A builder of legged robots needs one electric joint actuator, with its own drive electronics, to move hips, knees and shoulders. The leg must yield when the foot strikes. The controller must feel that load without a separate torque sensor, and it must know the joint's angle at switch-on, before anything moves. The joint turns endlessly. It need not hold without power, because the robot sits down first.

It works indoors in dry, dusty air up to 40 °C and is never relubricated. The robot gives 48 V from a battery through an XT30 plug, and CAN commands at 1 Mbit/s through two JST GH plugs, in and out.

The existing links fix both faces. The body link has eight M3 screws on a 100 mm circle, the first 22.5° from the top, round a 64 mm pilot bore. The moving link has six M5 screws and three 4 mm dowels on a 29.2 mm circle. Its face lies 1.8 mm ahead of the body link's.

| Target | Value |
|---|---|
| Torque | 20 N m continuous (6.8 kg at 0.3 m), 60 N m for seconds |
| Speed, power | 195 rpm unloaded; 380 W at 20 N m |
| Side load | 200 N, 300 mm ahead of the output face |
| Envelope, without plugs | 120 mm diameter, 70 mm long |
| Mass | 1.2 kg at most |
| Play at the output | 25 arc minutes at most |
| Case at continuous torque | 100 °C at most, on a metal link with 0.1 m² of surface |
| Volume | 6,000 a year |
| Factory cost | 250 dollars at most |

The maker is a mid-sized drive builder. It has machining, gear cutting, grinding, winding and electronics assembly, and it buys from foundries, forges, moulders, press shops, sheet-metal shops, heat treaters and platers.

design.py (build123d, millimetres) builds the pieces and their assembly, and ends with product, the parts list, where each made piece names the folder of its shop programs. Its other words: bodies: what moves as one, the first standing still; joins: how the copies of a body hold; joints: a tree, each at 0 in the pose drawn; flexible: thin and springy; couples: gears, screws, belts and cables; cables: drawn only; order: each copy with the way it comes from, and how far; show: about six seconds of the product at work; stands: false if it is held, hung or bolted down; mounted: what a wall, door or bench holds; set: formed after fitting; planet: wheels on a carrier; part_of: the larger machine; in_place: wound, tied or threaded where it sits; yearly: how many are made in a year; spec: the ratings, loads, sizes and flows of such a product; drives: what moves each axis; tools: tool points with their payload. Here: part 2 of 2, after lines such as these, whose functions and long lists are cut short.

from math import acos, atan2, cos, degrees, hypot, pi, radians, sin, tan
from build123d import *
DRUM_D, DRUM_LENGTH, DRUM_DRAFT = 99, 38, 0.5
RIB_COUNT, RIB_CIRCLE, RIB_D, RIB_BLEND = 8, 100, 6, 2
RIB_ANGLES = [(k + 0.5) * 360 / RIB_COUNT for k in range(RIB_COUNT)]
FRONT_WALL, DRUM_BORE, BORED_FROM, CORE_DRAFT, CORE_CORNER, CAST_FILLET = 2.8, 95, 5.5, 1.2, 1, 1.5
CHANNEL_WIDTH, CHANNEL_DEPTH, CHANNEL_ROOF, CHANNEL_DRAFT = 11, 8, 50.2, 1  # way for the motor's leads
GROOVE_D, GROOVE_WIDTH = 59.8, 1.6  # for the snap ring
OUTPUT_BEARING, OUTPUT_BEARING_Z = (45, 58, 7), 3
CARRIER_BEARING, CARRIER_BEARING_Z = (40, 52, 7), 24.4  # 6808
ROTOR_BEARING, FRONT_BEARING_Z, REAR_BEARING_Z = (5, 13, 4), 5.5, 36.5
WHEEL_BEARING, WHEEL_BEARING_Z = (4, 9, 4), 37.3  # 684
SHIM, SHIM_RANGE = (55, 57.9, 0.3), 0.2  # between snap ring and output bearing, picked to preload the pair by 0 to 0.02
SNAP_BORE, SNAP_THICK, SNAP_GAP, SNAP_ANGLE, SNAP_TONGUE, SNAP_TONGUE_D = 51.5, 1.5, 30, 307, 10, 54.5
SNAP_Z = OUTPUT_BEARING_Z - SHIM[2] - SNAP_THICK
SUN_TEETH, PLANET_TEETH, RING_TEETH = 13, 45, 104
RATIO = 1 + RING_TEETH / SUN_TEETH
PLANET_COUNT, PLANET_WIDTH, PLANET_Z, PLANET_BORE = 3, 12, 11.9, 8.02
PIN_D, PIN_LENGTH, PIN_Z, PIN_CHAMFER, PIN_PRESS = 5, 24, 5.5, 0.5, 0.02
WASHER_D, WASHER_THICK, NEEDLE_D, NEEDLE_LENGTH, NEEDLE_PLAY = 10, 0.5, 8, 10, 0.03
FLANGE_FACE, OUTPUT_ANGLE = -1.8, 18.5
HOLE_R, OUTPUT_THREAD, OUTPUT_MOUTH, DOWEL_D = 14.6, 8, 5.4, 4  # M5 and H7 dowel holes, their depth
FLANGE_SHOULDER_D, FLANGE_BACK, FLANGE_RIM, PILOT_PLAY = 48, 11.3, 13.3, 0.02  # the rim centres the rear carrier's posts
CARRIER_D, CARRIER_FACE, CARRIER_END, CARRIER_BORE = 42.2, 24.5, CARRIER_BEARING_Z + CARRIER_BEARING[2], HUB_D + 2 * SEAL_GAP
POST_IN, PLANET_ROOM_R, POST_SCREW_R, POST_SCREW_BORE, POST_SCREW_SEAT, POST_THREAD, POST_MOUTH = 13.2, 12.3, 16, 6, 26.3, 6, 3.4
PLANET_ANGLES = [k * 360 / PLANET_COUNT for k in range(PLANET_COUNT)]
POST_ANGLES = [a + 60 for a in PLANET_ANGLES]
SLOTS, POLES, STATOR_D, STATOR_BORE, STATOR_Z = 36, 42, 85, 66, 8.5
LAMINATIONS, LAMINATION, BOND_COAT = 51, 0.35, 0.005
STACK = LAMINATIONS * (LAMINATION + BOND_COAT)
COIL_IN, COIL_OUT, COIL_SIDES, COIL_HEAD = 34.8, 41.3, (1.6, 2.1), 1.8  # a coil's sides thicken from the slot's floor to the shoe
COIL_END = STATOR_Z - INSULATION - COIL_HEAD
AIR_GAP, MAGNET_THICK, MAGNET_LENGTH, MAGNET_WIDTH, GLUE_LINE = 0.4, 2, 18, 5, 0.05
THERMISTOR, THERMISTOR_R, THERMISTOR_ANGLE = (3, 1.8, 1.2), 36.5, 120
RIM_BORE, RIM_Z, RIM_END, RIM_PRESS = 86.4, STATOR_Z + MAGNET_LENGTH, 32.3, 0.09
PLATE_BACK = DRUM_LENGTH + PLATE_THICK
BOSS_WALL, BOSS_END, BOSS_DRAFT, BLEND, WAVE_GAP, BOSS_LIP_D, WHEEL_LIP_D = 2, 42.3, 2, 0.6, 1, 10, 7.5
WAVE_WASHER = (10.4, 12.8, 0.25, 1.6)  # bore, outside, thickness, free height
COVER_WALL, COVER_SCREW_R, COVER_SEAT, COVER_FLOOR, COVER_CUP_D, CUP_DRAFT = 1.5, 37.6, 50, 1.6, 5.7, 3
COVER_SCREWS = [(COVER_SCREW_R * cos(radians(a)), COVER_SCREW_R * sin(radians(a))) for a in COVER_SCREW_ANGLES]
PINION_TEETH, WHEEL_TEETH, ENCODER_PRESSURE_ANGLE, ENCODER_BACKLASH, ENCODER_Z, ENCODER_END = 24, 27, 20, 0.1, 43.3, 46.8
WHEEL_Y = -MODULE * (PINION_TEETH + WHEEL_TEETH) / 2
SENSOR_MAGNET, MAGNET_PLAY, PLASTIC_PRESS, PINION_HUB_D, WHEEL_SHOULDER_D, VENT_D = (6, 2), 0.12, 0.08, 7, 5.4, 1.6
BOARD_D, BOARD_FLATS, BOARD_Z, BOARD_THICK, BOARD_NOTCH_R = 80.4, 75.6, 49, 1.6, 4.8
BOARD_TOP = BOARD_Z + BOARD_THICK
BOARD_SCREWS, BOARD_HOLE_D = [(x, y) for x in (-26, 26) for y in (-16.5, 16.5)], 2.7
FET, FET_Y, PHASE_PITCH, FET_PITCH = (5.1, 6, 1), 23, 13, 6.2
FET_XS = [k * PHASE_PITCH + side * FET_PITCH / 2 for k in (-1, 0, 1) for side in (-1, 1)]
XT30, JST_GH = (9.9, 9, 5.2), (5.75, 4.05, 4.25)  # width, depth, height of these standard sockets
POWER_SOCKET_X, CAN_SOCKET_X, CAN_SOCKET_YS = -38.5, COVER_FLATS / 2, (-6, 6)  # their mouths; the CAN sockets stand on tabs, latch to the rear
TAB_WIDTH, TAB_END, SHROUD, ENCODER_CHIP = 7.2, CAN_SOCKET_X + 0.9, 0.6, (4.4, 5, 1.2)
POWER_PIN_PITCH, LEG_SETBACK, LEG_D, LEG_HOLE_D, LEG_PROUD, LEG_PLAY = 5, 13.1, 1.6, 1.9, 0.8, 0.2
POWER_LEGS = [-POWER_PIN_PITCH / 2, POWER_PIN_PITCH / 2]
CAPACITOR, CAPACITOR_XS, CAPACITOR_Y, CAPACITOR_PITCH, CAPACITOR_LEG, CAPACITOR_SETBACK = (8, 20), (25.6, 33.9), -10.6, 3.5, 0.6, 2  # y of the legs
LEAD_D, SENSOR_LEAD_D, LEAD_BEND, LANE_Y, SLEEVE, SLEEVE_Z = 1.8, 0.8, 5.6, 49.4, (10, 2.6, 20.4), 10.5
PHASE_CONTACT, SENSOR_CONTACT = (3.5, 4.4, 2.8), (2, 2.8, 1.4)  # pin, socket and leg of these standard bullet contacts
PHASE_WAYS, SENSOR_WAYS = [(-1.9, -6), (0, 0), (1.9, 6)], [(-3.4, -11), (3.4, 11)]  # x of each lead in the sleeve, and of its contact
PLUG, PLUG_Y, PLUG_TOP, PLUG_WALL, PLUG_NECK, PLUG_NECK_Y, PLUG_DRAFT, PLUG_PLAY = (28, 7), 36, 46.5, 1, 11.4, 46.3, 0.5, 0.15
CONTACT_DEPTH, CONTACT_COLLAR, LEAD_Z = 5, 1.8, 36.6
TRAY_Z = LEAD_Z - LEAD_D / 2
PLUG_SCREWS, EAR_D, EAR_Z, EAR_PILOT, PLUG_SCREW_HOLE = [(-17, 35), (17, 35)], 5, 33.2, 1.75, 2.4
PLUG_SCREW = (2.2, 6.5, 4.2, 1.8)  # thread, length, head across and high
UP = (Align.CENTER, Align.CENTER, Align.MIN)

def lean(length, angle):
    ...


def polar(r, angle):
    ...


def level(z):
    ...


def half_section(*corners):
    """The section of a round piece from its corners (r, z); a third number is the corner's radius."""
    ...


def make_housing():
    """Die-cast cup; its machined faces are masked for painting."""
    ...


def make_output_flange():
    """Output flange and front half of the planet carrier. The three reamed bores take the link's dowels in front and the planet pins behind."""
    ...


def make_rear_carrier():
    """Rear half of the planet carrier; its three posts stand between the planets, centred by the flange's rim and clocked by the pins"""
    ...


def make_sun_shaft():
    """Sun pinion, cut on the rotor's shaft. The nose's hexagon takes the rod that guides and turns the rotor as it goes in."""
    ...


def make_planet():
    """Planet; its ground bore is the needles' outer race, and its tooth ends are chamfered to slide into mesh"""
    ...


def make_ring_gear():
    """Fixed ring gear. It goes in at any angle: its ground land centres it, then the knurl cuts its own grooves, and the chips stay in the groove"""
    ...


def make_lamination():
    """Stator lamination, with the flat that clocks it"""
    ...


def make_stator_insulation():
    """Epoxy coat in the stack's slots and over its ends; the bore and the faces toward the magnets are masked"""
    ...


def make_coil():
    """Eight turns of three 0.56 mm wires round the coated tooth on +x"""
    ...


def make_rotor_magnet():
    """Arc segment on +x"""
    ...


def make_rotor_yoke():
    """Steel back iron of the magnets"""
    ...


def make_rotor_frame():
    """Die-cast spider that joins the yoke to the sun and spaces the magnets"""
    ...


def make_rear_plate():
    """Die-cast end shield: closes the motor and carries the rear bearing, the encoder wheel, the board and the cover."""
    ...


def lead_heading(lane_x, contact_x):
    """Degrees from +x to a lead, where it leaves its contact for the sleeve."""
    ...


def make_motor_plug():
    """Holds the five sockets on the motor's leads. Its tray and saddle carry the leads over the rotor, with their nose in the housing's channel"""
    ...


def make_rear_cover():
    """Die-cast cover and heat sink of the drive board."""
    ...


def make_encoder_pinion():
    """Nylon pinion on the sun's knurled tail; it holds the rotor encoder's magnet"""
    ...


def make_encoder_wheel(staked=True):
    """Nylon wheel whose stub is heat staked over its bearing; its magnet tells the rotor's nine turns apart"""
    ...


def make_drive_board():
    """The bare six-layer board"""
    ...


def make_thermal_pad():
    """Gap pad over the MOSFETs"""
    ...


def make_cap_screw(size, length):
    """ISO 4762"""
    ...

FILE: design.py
def make_tapping_screw(d, length, head, height):
    """ISO 7049, with a cross recess"""
    with BuildPart() as screw:
        revolve(half_section((0, -length), (0.1 * d, -length), (d / 2, 0.8 * d - length), (d / 2, 0), (head / 2, 0), (head / 2, height, height / 2), (0, height)), Axis.Z)
        with BuildSketch(level(height)), PolarLocations(0, 2, angular_range=180):
            Rectangle(d, d / 5)
        extrude(amount=-0.6 * height, mode=Mode.SUBTRACT)
    return screw.part


def make_pin(d, length, end):
    with BuildPart() as pin:
        Cylinder(d / 2, length, align=UP)
        chamfer(pin.edges().filter_by(GeomType.CIRCLE), end)
    return pin.part


def make_ring(bore, outside, width):
    with BuildPart() as ring:
        Cylinder(outside / 2, width, align=UP)
        Hole(bore / 2)
    return ring.part


def race_radius(bore, outside):
    return bore / 2 + 0.33 * (outside - bore) / 2 if outside < 20 else bore / 2 + 0.25 * (outside - bore) / 2


def make_inner_ring(bore, outside, width):
    r, race, c = bore / 2, race_radius(bore, outside), 0.2
    with BuildPart() as ring:
        revolve(half_section((r + c, 0), (race - c, 0), (race, c), (race, width - c), (race - c, width), (r + c, width), (r, width - c), (r, c)), Axis.Z)
    return ring.part


def make_outer_ring(bore, outside, width):
    """With its two shields, which lie 0.3 below the faces."""
    r, race, c = outside / 2, race_radius(bore, outside) + 0.05, 0.3
    land = r - 0.27 * (outside - bore) / 2
    with BuildPart() as ring:
        revolve(half_section((race, c), (land, c), (land, 0), (r - c, 0), (r, c), (r, width - c), (r - c, width), (land, width), (land, width - c), (race, width - c)), Axis.Z)
    return ring.part


def make_snap_ring():
    """Snap ring for a 58 mm bore, with its gap on +x and a tongue on one end to prise it out by."""
    with BuildPart() as ring:
        with BuildSketch():
            Circle(GROOVE_D / 2)
            Circle(SNAP_BORE / 2, mode=Mode.SUBTRACT)
            Polygon((0, 0), polar(GROOVE_D, -SNAP_GAP / 2), polar(GROOVE_D, SNAP_GAP / 2), polar(SNAP_TONGUE_D / 2 + 0.5, SNAP_GAP / 2),
                    polar(SNAP_TONGUE_D / 2 - 0.5, SNAP_GAP / 2 - SNAP_TONGUE), align=None, mode=Mode.SUBTRACT)
        extrude(amount=SNAP_THICK)
    return ring.part


def make_wave_washer():
    """Three waves; drawn free, higher than its gap"""
    bore, outside, thick, free = WAVE_WASHER
    with BuildPart() as washer:
        for half in (0, 180):
            for angle in range(half, half + 181, 10):
                rise = WAVE_GAP / 2 + (free - thick) / 2 * cos(radians(3 * angle))
                with BuildSketch(Plane((*polar((bore + outside) / 4, angle), rise), (*polar(1, angle), 0), (*polar(1, angle + 90), 0))):
                    Rectangle((outside - bore) / 2, thick)
            loft(ruled=True)
    return washer.part


def make_block(width, depth, height):
    with BuildPart() as block:
        Box(width, depth, height, align=UP)
    return block.part


def make_socket(width, depth, height, legs=()):
    """A right-angle socket that stands on z = 0 with its mouth at the origin, open toward +y; a rib in the mouth keys the plug."""
    with BuildPart() as socket:
        Box(width, depth, height, align=(Align.CENTER, Align.MAX, Align.MIN))
        with Locations((0, 0, height / 2)):
            Box(width - 2 * SHROUD, 0.7 * depth, height - 2 * SHROUD, align=(Align.CENTER, Align.MAX, Align.CENTER), mode=Mode.SUBTRACT)
        with Locations((width / 4, 0, SHROUD)):
            Box(SHROUD, 0.7 * depth, SHROUD, align=(Align.CENTER, Align.MAX, Align.MIN))
        for x in legs:
            with BuildLine(Plane.YZ.offset(x)) as leg:
                FilletPolyline((-depth, height / 2), (-LEG_SETBACK, height / 2), (-LEG_SETBACK, -BOARD_THICK - LEG_PROUD), radius=LEG_D)
            with BuildSketch(Plane.XZ.offset(depth)), Locations((x, height / 2)):
                Circle(LEG_D / 2)
            sweep(path=leg.wire())
    return socket.part


def make_contact_socket(pin, outside):
    """Bullet socket; its lead is soldered into the side of its foot."""
    r, c = pin / 2, 0.2
    with BuildPart() as socket:
        revolve(half_section((0, TRAY_Z), (outside / 2, TRAY_Z), (outside / 2, PLUG_TOP), (r + c, PLUG_TOP), (r, PLUG_TOP - c), (r, PLUG_TOP - CONTACT_DEPTH - 1), (0, PLUG_TOP - CONTACT_DEPTH - 1)), Axis.Z)
    return socket.part


def make_contact_pin(pin, collar, leg):
    """Sprung bullet pin, soldered into the board; its slits are left out"""
    r, tip, end = pin / 2, PLUG_TOP - CONTACT_DEPTH, BOARD_TOP + LEG_PROUD
    with BuildPart() as contact:
        revolve(half_section((0, tip), (r / 2, tip), (r, tip + r / 2), (r, BOARD_Z - CONTACT_COLLAR), (collar / 2, BOARD_Z - CONTACT_COLLAR), (collar / 2, BOARD_Z), (leg / 2, BOARD_Z),
                             (leg / 2, end), (0, end)), Axis.Z)
    return contact.part


def make_capacitor(d, length):
    """A radial can that lies on z = 0 along +y, with its legs bent down at the origin."""
    with BuildPart() as capacitor:
        with Locations(Plane((0, CAPACITOR_SETBACK, d / 2), (1, 0, 0), (0, 1, 0))):
            add(make_pin(d, length, 0.4))
        for x in (-CAPACITOR_PITCH / 2, CAPACITOR_PITCH / 2):
            with BuildLine(Plane.YZ.offset(x)) as leg:
                FilletPolyline((CAPACITOR_SETBACK, d / 2), (0, d / 2), (0, -BOARD_THICK - LEG_PROUD), radius=2 * CAPACITOR_LEG)
            with BuildSketch(Plane.XZ.offset(-CAPACITOR_SETBACK)), Locations((x, d / 2)):
                Circle(CAPACITOR_LEG / 2)
            sweep(path=leg.wire())
    return capacitor.part


def make_lead_sleeve():
    """Flat sleeve that keeps the leads off the rotor"""
    with BuildPart() as sleeve:
        with BuildSketch(), Locations((0, -SLEEVE[1] / 2)):
            SlotOverall(*SLEEVE[:2])
            SlotOverall(SLEEVE[0] - 0.6, SLEEVE[1] - 0.6, mode=Mode.SUBTRACT)
        extrude(amount=SLEEVE[2])
    return sleeve.part


AXIS_HEIGHT = DRUM_D / 2 + lean(DRUM_LENGTH, DRUM_DRAFT)
UNIT = Location(Plane((0, 0, AXIS_HEIGHT), (-1, 0, 0), (0, 1, 0)))
ROTOR_ANGLE = RATIO * OUTPUT_ANGLE
WHEEL_ANGLE = 90 + 180 / WHEEL_TEETH - (ROTOR_ANGLE + 90) * PINION_TEETH / WHEEL_TEETH
CARRIER, ROTOR, WHEEL = UNIT * Rot(0, 0, OUTPUT_ANGLE), UNIT * Rot(0, 0, ROTOR_ANGLE), UNIT * Pos(0, WHEEL_Y) * Rot(0, 0, WHEEL_ANGLE)
PINS = [CARRIER * Pos(*polar(HOLE_R, a)) for a in PLANET_ANGLES]
PLANETS = [pin * Rot(0, 0, a - (OUTPUT_ANGLE + a) * RING_TEETH / PLANET_TEETH) for pin, a in zip(PINS, PLANET_ANGLES)]
SCREWED_RIBS = [a for a in RIB_ANGLES if abs(sin(radians(a))) > 0.5]  # the four side ribs stay free for a link from the rear
UNDER_BOARD = UNIT * Pos(0, 0, BOARD_Z)
FLIP = Rot(0, 180, 0)


def z_at(z):
    return Pos(0, 0, z)


if __name__ == "__main__":
    lamination, coil, magnet, planet = make_lamination(), make_coil(), make_rotor_magnet(), make_planet()
    rotor_inner, rotor_outer = make_inner_ring(*ROTOR_BEARING), make_outer_ring(*ROTOR_BEARING)
    washer, needles = make_ring(PIN_D + 0.1, WASHER_D, WASHER_THICK), make_ring(PIN_D + NEEDLE_PLAY, NEEDLE_D, NEEDLE_LENGTH)
    planet_pin, sensor_magnet = make_pin(PIN_D, PIN_LENGTH, PIN_CHAMFER), make_pin(*SENSOR_MAGNET, 0.15)
    carrier_screw, plate_screw, small_screw, plug_screw = make_cap_screw(3, 20), make_cap_screw(3, 8), make_cap_screw(2.5, 6), make_tapping_screw(*PLUG_SCREW)
    fet, chip, capacitor, can_socket = make_block(*FET), make_block(*ENCODER_CHIP), make_capacitor(*CAPACITOR), make_socket(*JST_GH)
    phase_socket, phase_pin = make_contact_socket(*PHASE_CONTACT[:2]), make_contact_pin(*PHASE_CONTACT)
    sensor_socket, sensor_pin = make_contact_socket(*SENSOR_CONTACT[:2]), make_contact_pin(*SENSOR_CONTACT)
    assembly = Compound(children=[
        UNIT * make_housing(),  # Housing-1
        UNIT * make_ring_gear(),  # Ring gear-1
        UNIT * z_at(CARRIER_BEARING_Z) * make_outer_ring(*CARRIER_BEARING),  # Carrier bearing outer ring-1
        UNIT * z_at(CARRIER_BEARING_Z) * make_inner_ring(*CARRIER_BEARING),  # Carrier bearing inner ring-1
        UNIT * z_at(OUTPUT_BEARING_Z) * make_outer_ring(*OUTPUT_BEARING),  # Output bearing outer ring-1
        UNIT * z_at(OUTPUT_BEARING_Z) * make_inner_ring(*OUTPUT_BEARING),  # Output bearing inner ring-1
        UNIT * z_at(SNAP_Z + SNAP_THICK) * make_ring(*SHIM),  # Bearing shim-1
        UNIT * z_at(SNAP_Z) * Rot(0, 0, SNAP_ANGLE) * make_snap_ring(),  # Snap ring-1
        CARRIER * make_output_flange(),  # Output flange-1
        CARRIER * make_rear_carrier(),  # Rear carrier-1
        *[CARRIER * Pos(*polar(POST_SCREW_R, a), POST_SCREW_SEAT) * carrier_screw for a in POST_ANGLES],  # Carrier screw
        *[pin * z_at(PIN_Z) * planet_pin for pin in PINS],  # Planet pin
        *[pin * z_at(z) * washer for z in (FLANGE_BACK, CARRIER_FACE - WASHER_THICK) for pin in PINS],  # Thrust washer
        *[place * z_at(PLANET_Z) * planet for place in PLANETS],  # Planet
        *[place * z_at(PLANET_Z + (PLANET_WIDTH - NEEDLE_LENGTH) / 2) * needles for place in PLANETS],  # Needle cage
        *[UNIT * z_at(z) * rotor_outer for z in (FRONT_BEARING_Z, REAR_BEARING_Z)],  # Rotor bearing outer ring
        *[UNIT * z_at(z) * rotor_inner for z in (FRONT_BEARING_Z, REAR_BEARING_Z)],  # Rotor bearing inner ring
        *[UNIT * z_at(STATOR_Z + k * STACK / LAMINATIONS) * lamination for k in range(LAMINATIONS)],  # Stator lamination
        UNIT * z_at(STATOR_Z) * make_stator_insulation(),  # Stator insulation-1
        *[UNIT * z_at(STATOR_Z) * Rot(0, 0, k * 360 / SLOTS) * coil for k in range(SLOTS)],  # Stator coil
        UNIT * Rot(0, 0, THERMISTOR_ANGLE) * Pos(THERMISTOR_R, 0, COIL_END - THERMISTOR[2]) * make_block(*THERMISTOR),  # Thermistor-1
        UNIT * Pos(0, CHANNEL_ROOF + lean(SLEEVE_Z - FRONT_WALL, CHANNEL_DRAFT), SLEEVE_Z) * Rot(-CHANNEL_DRAFT, 0, 0) * make_lead_sleeve(),  # Lead sleeve-1
        ROTOR * make_sun_shaft(),  # Sun shaft-1
        ROTOR * make_rotor_frame(),  # Rotor frame-1
        ROTOR * make_rotor_yoke(),  # Rotor yoke-1
        *[ROTOR * z_at(RIM_Z - MAGNET_LENGTH) * Rot(0, 0, k * 360 / POLES) * magnet for k in range(POLES)],  # Rotor magnet
        UNIT * z_at(REAR_BEARING_Z + ROTOR_BEARING[2]) * make_wave_washer(),  # Wave washer-1
        UNIT * make_rear_plate(),  # Rear plate-1
        *[UNIT * Pos(*polar(RIB_CIRCLE / 2, a), PLATE_BACK) * plate_screw for a in SCREWED_RIBS],  # Plate screw
        UNIT * make_motor_plug(),  # Motor plug-1
        *[UNIT * Pos(x, PLUG_Y) * phase_socket for _, x in PHASE_WAYS],  # Phase socket
        *[UNIT * Pos(x, PLUG_Y) * sensor_socket for _, x in SENSOR_WAYS],  # Thermistor socket
        *[UNIT * Pos(x, y, PLATE_BACK) * plug_screw for x, y in PLUG_SCREWS],  # Plug screw
        WHEEL * z_at(WHEEL_BEARING_Z) * make_outer_ring(*WHEEL_BEARING),  # Wheel bearing outer ring-1
        WHEEL * z_at(WHEEL_BEARING_Z) * make_inner_ring(*WHEEL_BEARING),  # Wheel bearing inner ring-1
        ROTOR * make_encoder_pinion(),  # Encoder pinion-1
        WHEEL * make_encoder_wheel(),  # Encoder wheel-1
        *[place * z_at(ENCODER_END - SENSOR_MAGNET[1]) * sensor_magnet for place in (ROTOR, WHEEL)],  # Encoder magnet
        UNDER_BOARD * make_drive_board(),  # Drive board-1
        *[UNDER_BOARD * Pos(0, y) * FLIP * chip for y in (0, WHEEL_Y)],  # Encoder chip
        *[UNIT * Pos(x, FET_Y, BOARD_TOP) * fet for x in FET_XS],  # MOSFET
        *[UNDER_BOARD * Pos(x, CAPACITOR_Y) * FLIP * capacitor for x in CAPACITOR_XS],  # Bus capacitor
        UNDER_BOARD * Pos(POWER_SOCKET_X, 0) * Rot(0, 0, 90) * FLIP * make_socket(*XT30, POWER_LEGS),  # Power socket-1
        *[UNIT * Pos(CAN_SOCKET_X, y, BOARD_TOP) * Rot(0, 0, -90) * can_socket for y in CAN_SOCKET_YS],  # CAN socket
        *[UNIT * Pos(x, PLUG_Y) * phase_pin for _, x in PHASE_WAYS],  # Phase pin
        *[UNIT * Pos(x, PLUG_Y) * sensor_pin for _, x in SENSOR_WAYS],  # Thermistor pin
        *[UNIT * Pos(x, y, BOARD_TOP) * small_screw for x, y in BOARD_SCREWS],  # Board screw
        UNIT * Pos(0, FET_Y, BOARD_TOP + FET[2]) * make_thermal_pad(),  # Thermal pad-1
        UNIT * make_rear_cover(),  # Rear cover-1
        *[UNIT * Pos(x, y, COVER_SEAT + COVER_FLOOR) * small_screw for x, y in COVER_SCREWS],  # Cover screw
    ])


def world(x, y, z):
    """A point of the unit in the product's frame."""
    return [-x, z, AXIS_HEIGHT + y]


def copies(piece, count):
    return [f"{piece}-{k + 1}" for k in range(count)]


def one_by_one(names, way, travel):
    return [{"put": [name], "from": way, "travel": travel} for name in names]


def step(names, way, travel):
    return {"put": names, "from": way, "travel": travel}


def bearing(name, number=1):
    return [f"{name} outer ring-{number}", f"{name} inner ring-{number}"]


def lead(d, finish, start, contact, lane_x, contact_x):
    """A lead from the winding's front end, along the front wall, through the sleeve and over the plug's saddle to its socket."""
    front, lane, heading = FRONT_WALL + 1.5, CHANNEL_ROOF - 1, lead_heading(lane_x, contact_x)
    (u, v), (du, dv), (su, sv) = polar(1, heading), polar(LEAD_BEND, heading), polar(contact[1] / 2, heading)
    way = [(start, ((lane_x - start[0]) / 12, 0.8, -0.5)), ((lane_x, lane - LEAD_BEND, front), (0, 1, 0)), ((lane_x, lane - 0.15, front + LEAD_BEND), (0, 0, 1)),
           ((lane_x, LANE_Y, LEAD_Z - LEAD_BEND), (0, 0, 1)), ((lane_x - du, LANE_Y - dv, LEAD_Z), (-u, -v, 0)), ((contact_x + su, PLUG_Y + sv, LEAD_Z), (-u, -v, 0))]
    return {"d": d, "finish": finish, "through": [["housing", world(*at), [-x, z, y]] for at, (x, y, z) in way]}


def thermistor_end(side):
    """Where one of the thermistor's two cores leaves it."""
    (x, y), (u, v) = polar(THERMISTOR_R + THERMISTOR[0] / 2, THERMISTOR_ANGLE), polar(side * THERMISTOR[1] / 4, THERMISTOR_ANGLE - 90)
    return x + u, y + v, COIL_END - THERMISTOR[2] / 2


FRONT, REAR = [0, -1, 0], [0, 1, 0]
STACKED, COILS, MAGNETS, FETS = copies("Stator lamination", LAMINATIONS), copies("Stator coil", SLOTS), copies("Rotor magnet", POLES), copies("MOSFET", len(FET_XS))
SOCKETS = [*copies("Phase socket", len(PHASE_WAYS)), *copies("Thermistor socket", len(SENSOR_WAYS))]
CONTACT_PINS = [*copies("Phase pin", len(PHASE_WAYS)), *copies("Thermistor pin", len(SENSOR_WAYS))]
ON_TOP, UNDERNEATH = [*FETS, *copies("CAN socket", 2)], [*copies("Encoder chip", 2), *copies("Bus capacitor", 2), "Power socket-1", *CONTACT_PINS]
PLANET_JOINTS = [f"planet {k + 1}" for k in range(PLANET_COUNT)]

product = {
    "name": "Pancake robot joint actuator, 60 N m",
    "yearly": 6000,
    "part_of": "legged robot",
    "pieces": {
        "Housing": {"folder": "housing", "material": "aluminium A380", "finish": "black paint", "inside": "aluminium"},  # its front face and pilot are masked and stay bright
        "Rear plate": {"folder": "rear_plate", "material": "aluminium A380", "finish": "black paint"},
        "Rear cover": {"folder": "rear_cover", "material": "aluminium A380", "finish": "black paint"},
        "Output flange": {"folder": "output_flange", "material": "aluminium 7075-T6", "finish": "aluminium"},
        "Rear carrier": {"folder": "rear_carrier", "material": "aluminium 7075-T6", "finish": "aluminium"},
        "Sun shaft": {"folder": "sun_shaft", "material": "case-hardening steel 16MnCr5", "finish": "blackened steel"},
        "Planet": {"folder": "planet", "material": "case-hardening steel 16MnCr5", "finish": "steel"},
        "Ring gear": {"folder": "ring_gear", "material": "alloy steel 42CrMo4", "finish": "steel"},  # the tube comes tempered to 30 HRC
        "Stator lamination": {"folder": "lamination", "material": "electrical steel M270-35A", "finish": "steel"},  # the strip comes with self-bonding varnish
        "Rotor frame": {"folder": "rotor_frame", "material": "aluminium A380", "finish": "aluminium"},
        "Rotor yoke": {"folder": "rotor_yoke", "material": "structural steel S355", "finish": "zinc steel"},
        "Encoder pinion": {"folder": "encoder_pinion", "material": "PA6", "finish": "white plastic"},
        "Encoder wheel": {"folder": "encoder_wheel", "material": "PA6", "finish": "white plastic", "set": True},
        "Drive board": {"folder": "drive_board", "material": "FR4", "finish": "green plastic"},

        "Thermal pad": {"folder": "thermal_pad", "material": "silicone", "finish": "grey rubber"},  # soft, filled to 3 W/m K
        "Motor plug": {"folder": "motor_plug", "material": "PBT-GF30 V0", "finish": "black plastic"},
        "Stator insulation": {"bought": "insulating epoxy resin, class 180, fused on as powder 0.15 thick", "material": "epoxy resin", "finish": "green paint", "grams": 3.5},
        "Stator coil": {"bought": "enamelled copper winding wire 3 x 0.56 mm, class 180, 8 turns", "material": "copper", "finish": "copper", "grams": 2.4},
        "Rotor magnet": {"bought": "NdFeB N42SH arc magnet 18 x 5 x 2, nickel plated", "material": "steel", "finish": "nickel", "grams": 1.33},  # sintered NdFeB, north and south in turn
        "Output bearing outer ring": {"bought": "ball bearing 6809ZZ C3 45 x 58 x 7", "material": "steel", "finish": "steel", "grams": 27},
        "Output bearing inner ring": {"bought": "ball bearing 6809ZZ C3 45 x 58 x 7", "material": "steel", "finish": "steel", "grams": 13},
        "Carrier bearing outer ring": {"bought": "ball bearing 6808ZZ C3 40 x 52 x 7", "material": "steel", "finish": "steel", "grams": 22},
        "Carrier bearing inner ring": {"bought": "ball bearing 6808ZZ C3 40 x 52 x 7", "material": "steel", "finish": "steel", "grams": 11},
        "Rotor bearing outer ring": {"bought": "BEARING 695"},
        "Rotor bearing inner ring": {"bought": "BEARING 695"},
        "Wheel bearing outer ring": {"bought": "BEARING 684"},
        "Wheel bearing inner ring": {"bought": "BEARING 684"},
        "Needle cage": {"bought": "needle roller bearing K5x8x10 TN, packed with gear grease", "material": "steel", "finish": "steel", "grams": 0.9},
        "Planet pin": {"bought": "hardened and ground dowel pin ISO 8734 5 x 24, 60 HRC", "material": "steel", "finish": "steel", "grams": 3.7},
        "Bearing shim": {"bought": "shim ring for a 58 mm bore, 0.1 to 0.5 thick in steps of 0.02", "material": "steel", "finish": "steel", "grams": 0.6},
        "Thrust washer": {"bought": "hardened shim washer DIN 988 5 x 10 x 0.5", "material": "steel", "finish": "steel", "grams": 0.23},
        "Snap ring": {"bought": "internal snap ring (circlip) of constant section for a 58 mm bore, 1.5 thick", "material": "spring steel", "finish": "steel", "grams": 7.8, "flexible": True},
        "Wave washer": {"bought": "wave spring washer 10.4 x 12.8 x 0.25 for 13 mm bearings, 35 N at 1 mm", "material": "spring steel", "finish": "blackened steel", "grams": 0.1, "flexible": True},
        # All screws in metal go in with medium threadlocker.
        "Carrier screw": {"bought": "ISO4762 M3x20"},
        "Plate screw": {"bought": "ISO4762 M3x8", "finish": "blackened steel"},
        "Plug screw": {"bought": "TAPPING 2.2x6.5"},
        "Board screw": {"bought": "ISO4762 M2.5x6"},
        "Cover screw": {"bought": "ISO4762 M2.5x6", "finish": "blackened steel"},
        "Encoder magnet": {"bought": "MAGNET 6x2"},  # magnetised across its diameter
        "Encoder chip": {"bought": "magnetic encoder AS5047D, 14 bit, 3.3 V", "finish": "black plastic", "grams": 0.1},
        "MOSFET": {"bought": "MOSFET BSC040N10NS5 100 V 100 A", "finish": "black plastic", "grams": 0.1},
        "Power socket": {"bought": "power connector AMASS XT30PW-M, 15 A, 30 A peak", "finish": "yellow plastic", "grams": 1.2},
        "CAN socket": {"bought": "connector JST GH SM02B-GHS-TB", "finish": "white plastic", "grams": 0.2},
        "Bus capacitor": {"bought": "electrolytic capacitor 100 uF 100 V, low ESR, 105 C, 8 x 20", "finish": "black plastic", "grams": 1.6},
        "Phase socket": {"bought": "gold bullet socket 3.5 mm, 35 A, 60 A peak", "material": "brass", "finish": "gold", "grams": 0.9},
        "Phase pin": {"bought": "gold bullet pin 3.5 mm for boards, 35 A, 60 A peak", "material": "brass", "finish": "gold", "grams": 0.8},
        "Thermistor socket": {"bought": "gold bullet socket 2 mm", "material": "brass", "finish": "gold", "grams": 0.4},
        "Thermistor pin": {"bought": "gold bullet pin 2 mm for boards", "material": "brass", "finish": "gold", "grams": 0.25},
        "Thermistor": {"bought": "NTC thermistor 10 kohm with two leads", "finish": "black plastic", "grams": 0.02},
        "Lead sleeve": {"bought": "silicone glass-fibre sleeve 7 mm, laid flat", "material": "silicone", "finish": "white rubber", "grams": 0.3},
    },
    # The thrust washers are free to turn on their pins, and the needle cages roll more slowly than their planets
    "bodies": {
        "housing": ["Housing-1"],
        "output": ["Output flange-1", "Rear carrier-1", "Output bearing inner ring-1", "Carrier bearing inner ring-1", "Rotor bearing outer ring-1",
                   *copies("Carrier screw", PLANET_COUNT), *copies("Planet pin", PLANET_COUNT), *copies("Thrust washer", 2 * PLANET_COUNT)],
        **{name: [f"Planet-{k + 1}", f"Needle cage-{k + 1}"] for k, name in enumerate(PLANET_JOINTS)},
        "rotor": ["Sun shaft-1", "Rotor frame-1", "Rotor yoke-1", *MAGNETS, *copies("Rotor bearing inner ring", 2), "Encoder pinion-1", "Encoder magnet-1"],
        "encoder wheel": ["Encoder wheel-1", "Wheel bearing inner ring-1", "Encoder magnet-2"],
    },
    "joins": [
        # The ring gear, the outer rings of both large bearings, the yoke and the rotor's spline are pressed in with retaining compound (180 C)
        *[[name, "Housing-1", "press"] for name in ("Ring gear-1", "Output bearing outer ring-1", "Carrier bearing outer ring-1")],
        ["Snap ring-1", "Housing-1", "snap"],
        *[[name, "Output flange-1", "press"] for name in ("Rotor bearing outer ring-1", *copies("Planet pin", PLANET_COUNT))],
        ["Output bearing inner ring-1", "Output flange-1", "glue"],  # slid on with retaining compound, as are the next four
        *[[name, "Rear carrier-1", "glue"] for name in ("Carrier bearing inner ring-1", *copies("Planet pin", PLANET_COUNT))],
        *[[name, "Housing-1", "glue"] for name in (*STACKED, "Lead sleeve-1")],  # the stack with epoxy, the sleeve with silicone adhesive
        *[[a, b, "glue"] for a, b in zip(STACKED, STACKED[1:])],  # by their own varnish
        ["Stator insulation-1", STACKED[0], "glue"],  # fused on the whole stack
        *[[name, "Stator insulation-1", "glue"] for name in COILS],  # wound and varnished
        ["Thermistor-1", COILS[THERMISTOR_ANGLE * SLOTS // 360], "glue"],
        *[[name, "Sun shaft-1", "press"] for name in ("Rotor frame-1", "Encoder pinion-1", "Rotor bearing inner ring-2")],
        ["Rotor yoke-1", "Rotor frame-1", "press"],
        *[[name, "Rotor yoke-1", "glue"] for name in MAGNETS],
        ["Wheel bearing outer ring-1", "Rear plate-1", "press"],
        ["Encoder wheel-1", "Wheel bearing inner ring-1", "stake"],
        *[[name, "Motor plug-1", "glue"] for name in SOCKETS],  # bedded with their leads in silicone adhesive, which lets them float
        ["Encoder magnet-1", "Encoder pinion-1", "glue"],
        ["Encoder magnet-2", "Encoder wheel-1", "glue"],
        *[[name, "Drive board-1", "solder"] for name in (*ON_TOP, *UNDERNEATH)],  # the capacitors' cans are also glued down
        ["Thermal pad-1", "Rear cover-1", "glue"],  # by its adhesive face
        *[[pin, socket, "press"] for pin, socket in zip(CONTACT_PINS, SOCKETS)],  # plugged in, and held by their contacts' springs
    ],
    "joints": [
        {"name": "output", "type": "hinge", "on": "housing", "moves": "output", "at": world(0, 0, OUTPUT_BEARING_Z + OUTPUT_BEARING[2] / 2), "axis": REAR},
        {"name": "rotor", "type": "hinge", "on": "housing", "moves": "rotor", "at": world(0, 0, REAR_BEARING_Z + ROTOR_BEARING[2] / 2), "axis": REAR},
        *[{"name": name, "type": "hinge", "on": "output", "moves": name, "at": world(*polar(HOLE_R, OUTPUT_ANGLE + a), PLANET_Z + PLANET_WIDTH / 2), "axis": REAR}
          for name, a in zip(PLANET_JOINTS, PLANET_ANGLES)],
        {"name": "encoder wheel", "type": "hinge", "on": "housing", "moves": "encoder wheel", "at": world(0, WHEEL_Y, WHEEL_BEARING_Z + WHEEL_BEARING[2] / 2), "axis": REAR},
    ],
    "couples": [
        *[{"follows": name, "drive": "output", "ratio": -RING_TEETH / PLANET_TEETH, "between": [f"Planet-{k + 1}", "Ring gear-1"], "planet": True} for k, name in enumerate(PLANET_JOINTS)],
        {"follows": "rotor", "drive": "output", "ratio": RATIO, "between": ["Sun shaft-1", "Planet-1"], "planet": True},  # the sun meshes with all three
        {"follows": "encoder wheel", "drive": "rotor", "ratio": -PINION_TEETH / WHEEL_TEETH, "between": ["Encoder wheel-1", "Encoder pinion-1"]},
    ],
    # 0.29 N m an rms ampere x 9 x 0.93 gives 20 N m at 8.5 A and, with some saturation, 60 N m at 30 A (43 A amplitude); 195 rpm at 48 V.
    # At 380 W it loses 79 W: 30 in the winding, 13 in the iron (570 Hz), 2 in the magnets, 29 in gears and bearings, 5 on the board.
    # The rated torque needs a metal link of 0.1 m2 on the mounting face; link and case then settle about 47 K over the room.
    "drives": [{"joint": "output", "by": [STACKED[0], "Rotor yoke-1"], "rated": 20, "peak": 60, "speed": 1170, "brake": False}],
    "tools": [{"on": "Output flange-1", "at": world(0, 0, FLANGE_FACE), "payload_kg": 6.8}],  # what the rated torque holds on a link 0.3 m long
    # Rails: VBUS 48 V, 10 A rated and limited to 30 A for seconds, from the XT30 socket, which feeds this joint alone; +12V 0.3 A from the LM5164
    #   for the gate drivers; +3V3 0.1 A from the AMS1117 for controller, encoders, current amplifiers and CAN.
    # Motor: three half bridges (IRS21867, 2 x BSC040N10NS5, 1 milliohm shunt) -> 3.5 mm pins in the motor's plug (60 A peak) -> three 1.3 mm2 PTFE leads;
    #   12 A rated, 43 A peak amplitude. Twelve coils in series make a phase; their links and the star point are part of the winding.
    # Thermistor: two leads -> 2 mm pins in the motor's plug -> the controller's ADC. Encoders: on the board, by SPI. Commands: CAN, in and out at the JST GH sockets.
    # No brake or fan. Fuse, precharge and stop button belong to the robot's supply: its contactor cuts VBUS, and with it the bridge and the gate drivers.
    #   Braking energy goes back to the battery. Cut off from it, the bus has 260 uF and an SMDJ58A clamp, and above 60 V the controller
    #   turns on the three lower MOSFETs, so that the winding takes the energy.
    "cables": [
        *[lead(LEAD_D, finish, (*polar(COIL_IN + 1.5, 90 - 2 * k * 360 / SLOTS), COIL_END), PHASE_CONTACT, *way)
          for k, finish, way in zip((-1, 0, 1), ("red rubber", "yellow rubber", "blue rubber"), PHASE_WAYS)],
        *[lead(SENSOR_LEAD_D, "white rubber", thermistor_end(side), SENSOR_CONTACT, *way) for side, way in zip((-1, 1), SENSOR_WAYS)],
    ],
    "order": [
        {"put": ["Housing-1"]},
        step(bearing("Carrier bearing"), FRONT, 36),
        step(["Ring gear-1"], FRONT, 31),
        {"group": "carrier", "steps": [
            {"put": ["Output flange-1"]},
            step(bearing("Rotor bearing", 1), REAR, 9),
            step(copies("Planet pin", PLANET_COUNT), REAR, 9),
            step(copies("Thrust washer", 2 * PLANET_COUNT)[:PLANET_COUNT], REAR, 21),
            step(copies("Needle cage", PLANET_COUNT), REAR, 20),
            step(copies("Planet", PLANET_COUNT), REAR, 21),
            step(copies("Thrust washer", 2 * PLANET_COUNT)[PLANET_COUNT:], REAR, 9),
            step(["Rear carrier-1"], REAR, 21),
            step(copies("Carrier screw", PLANET_COUNT), REAR, 28)]},
        # The gear room is greased for life here: 3 g of synthetic EP gear grease, NLGI 1, on teeth, needles and washers.
        # The bearings' shields and the gap seal at the rotor's hub keep it in.
        step(["@carrier"], FRONT, 36),
        step(bearing("Output bearing"), FRONT, 14),  # pressed on both rings, down to the flange's shoulder
        step(["Bearing shim-1"], FRONT, 7),
        step(["Snap ring-1"], FRONT, 7),
        {"group": "stator", "steps": [
            {"put": STACKED[:1]},
            *one_by_one(STACKED[1:], REAR, 2),  # they stack in the die's chute, and are baked into one block on a mandrel
            {"put": ["Stator insulation-1"], "in_place": "poured"},
            {"put": COILS, "in_place": "wound"},
            step(["Thermistor-1"], FRONT, 3)]},
        step(["@stator"], REAR, 35),
        step(["Lead sleeve-1"], REAR, 30),  # the leads are glued down from the winding to here
        {"group": "rotor", "steps": [
            {"put": ["Rotor frame-1"]},
            step(["Rotor yoke-1"], FRONT, 6),
            step(MAGNETS, FRONT, 21),  # between the fingers, down to the rim
            step(["Sun shaft-1"], FRONT, 38),
            step(bearing("Rotor bearing", 2), REAR, 10)]},
        # The rotor is balanced by drilling its rim. A press holds it by its rear bearing, and a 5 mm rod, put through the front bearing into the nose's
        # hexagon, centres it before the magnets reach the stator and turns the sun into mesh. The nose then slides into its bearing.
        step(["@rotor"], REAR, 35),
        # The plug is fitted to the leads with the stator, and swung outward while the rotor goes in
        {"group": "motor plug", "steps": [{"put": ["Motor plug-1"]}, step(SOCKETS, REAR, 13)]},
        step(["@motor plug"], REAR, 12),
        {"group": "end shield", "steps": [
            {"put": ["Rear plate-1"]},
            step(bearing("Wheel bearing"), FRONT, 8),
            step(["Encoder wheel-1"], REAR, 15),
            step(["Encoder magnet-2"], REAR, 8),
            step(["Wave washer-1"], FRONT, 8)]},
        step(["@end shield"], REAR, 14),
        step(copies("Plate screw", len(SCREWED_RIBS)), REAR, 20),
        step(copies("Plug screw", len(PLUG_SCREWS)), REAR, 20),
        step(["Encoder pinion-1"], REAR, 12),
        step(["Encoder magnet-1"], REAR, 8),
        {"group": "board", "steps": [{"put": ["Drive board-1"]}, step(ON_TOP, REAR, 3), step(UNDERNEATH, FRONT, 8)]},
        step(["@board"], REAR, 12),  # its pins enter the motor's plug
        step(copies("Board screw", len(BOARD_SCREWS)), REAR, 9),
        {"group": "cover", "steps": [{"put": ["Rear cover-1"]}, step(["Thermal pad-1"], FRONT, 14)]},
        step(["@cover"], REAR, 18),
        step(copies("Cover screw", len(COVER_SCREWS)), REAR, 15),
    ],
    "show": [
        {"move": {"output": 90}, "seconds": 1.2},
        {"move": {"output": -60}, "seconds": 1.4},
        {"move": {"output": 360}, "seconds": 3.4, "steady": True},
    ],
    "stands": False,
    "mounted": ["Housing-1"],
    "spec": {
        "size": [99.7, 59.8, 102.8],
        "grams": 880,
        "volts": 48,
        "watts": 380,  # at the flange; it draws about 460
        "loads": [{"joint": "output", "newton_metres": 60}, {"on": "Output flange-1", "newtons": 200, "way": [0, 0, -1], "at": world(0, 0, FLANGE_FACE - 300)}],
        "mates": [["Housing-1", "PCD 100"], ["Output flange-1", "PCD 29.2"]],
    },
}
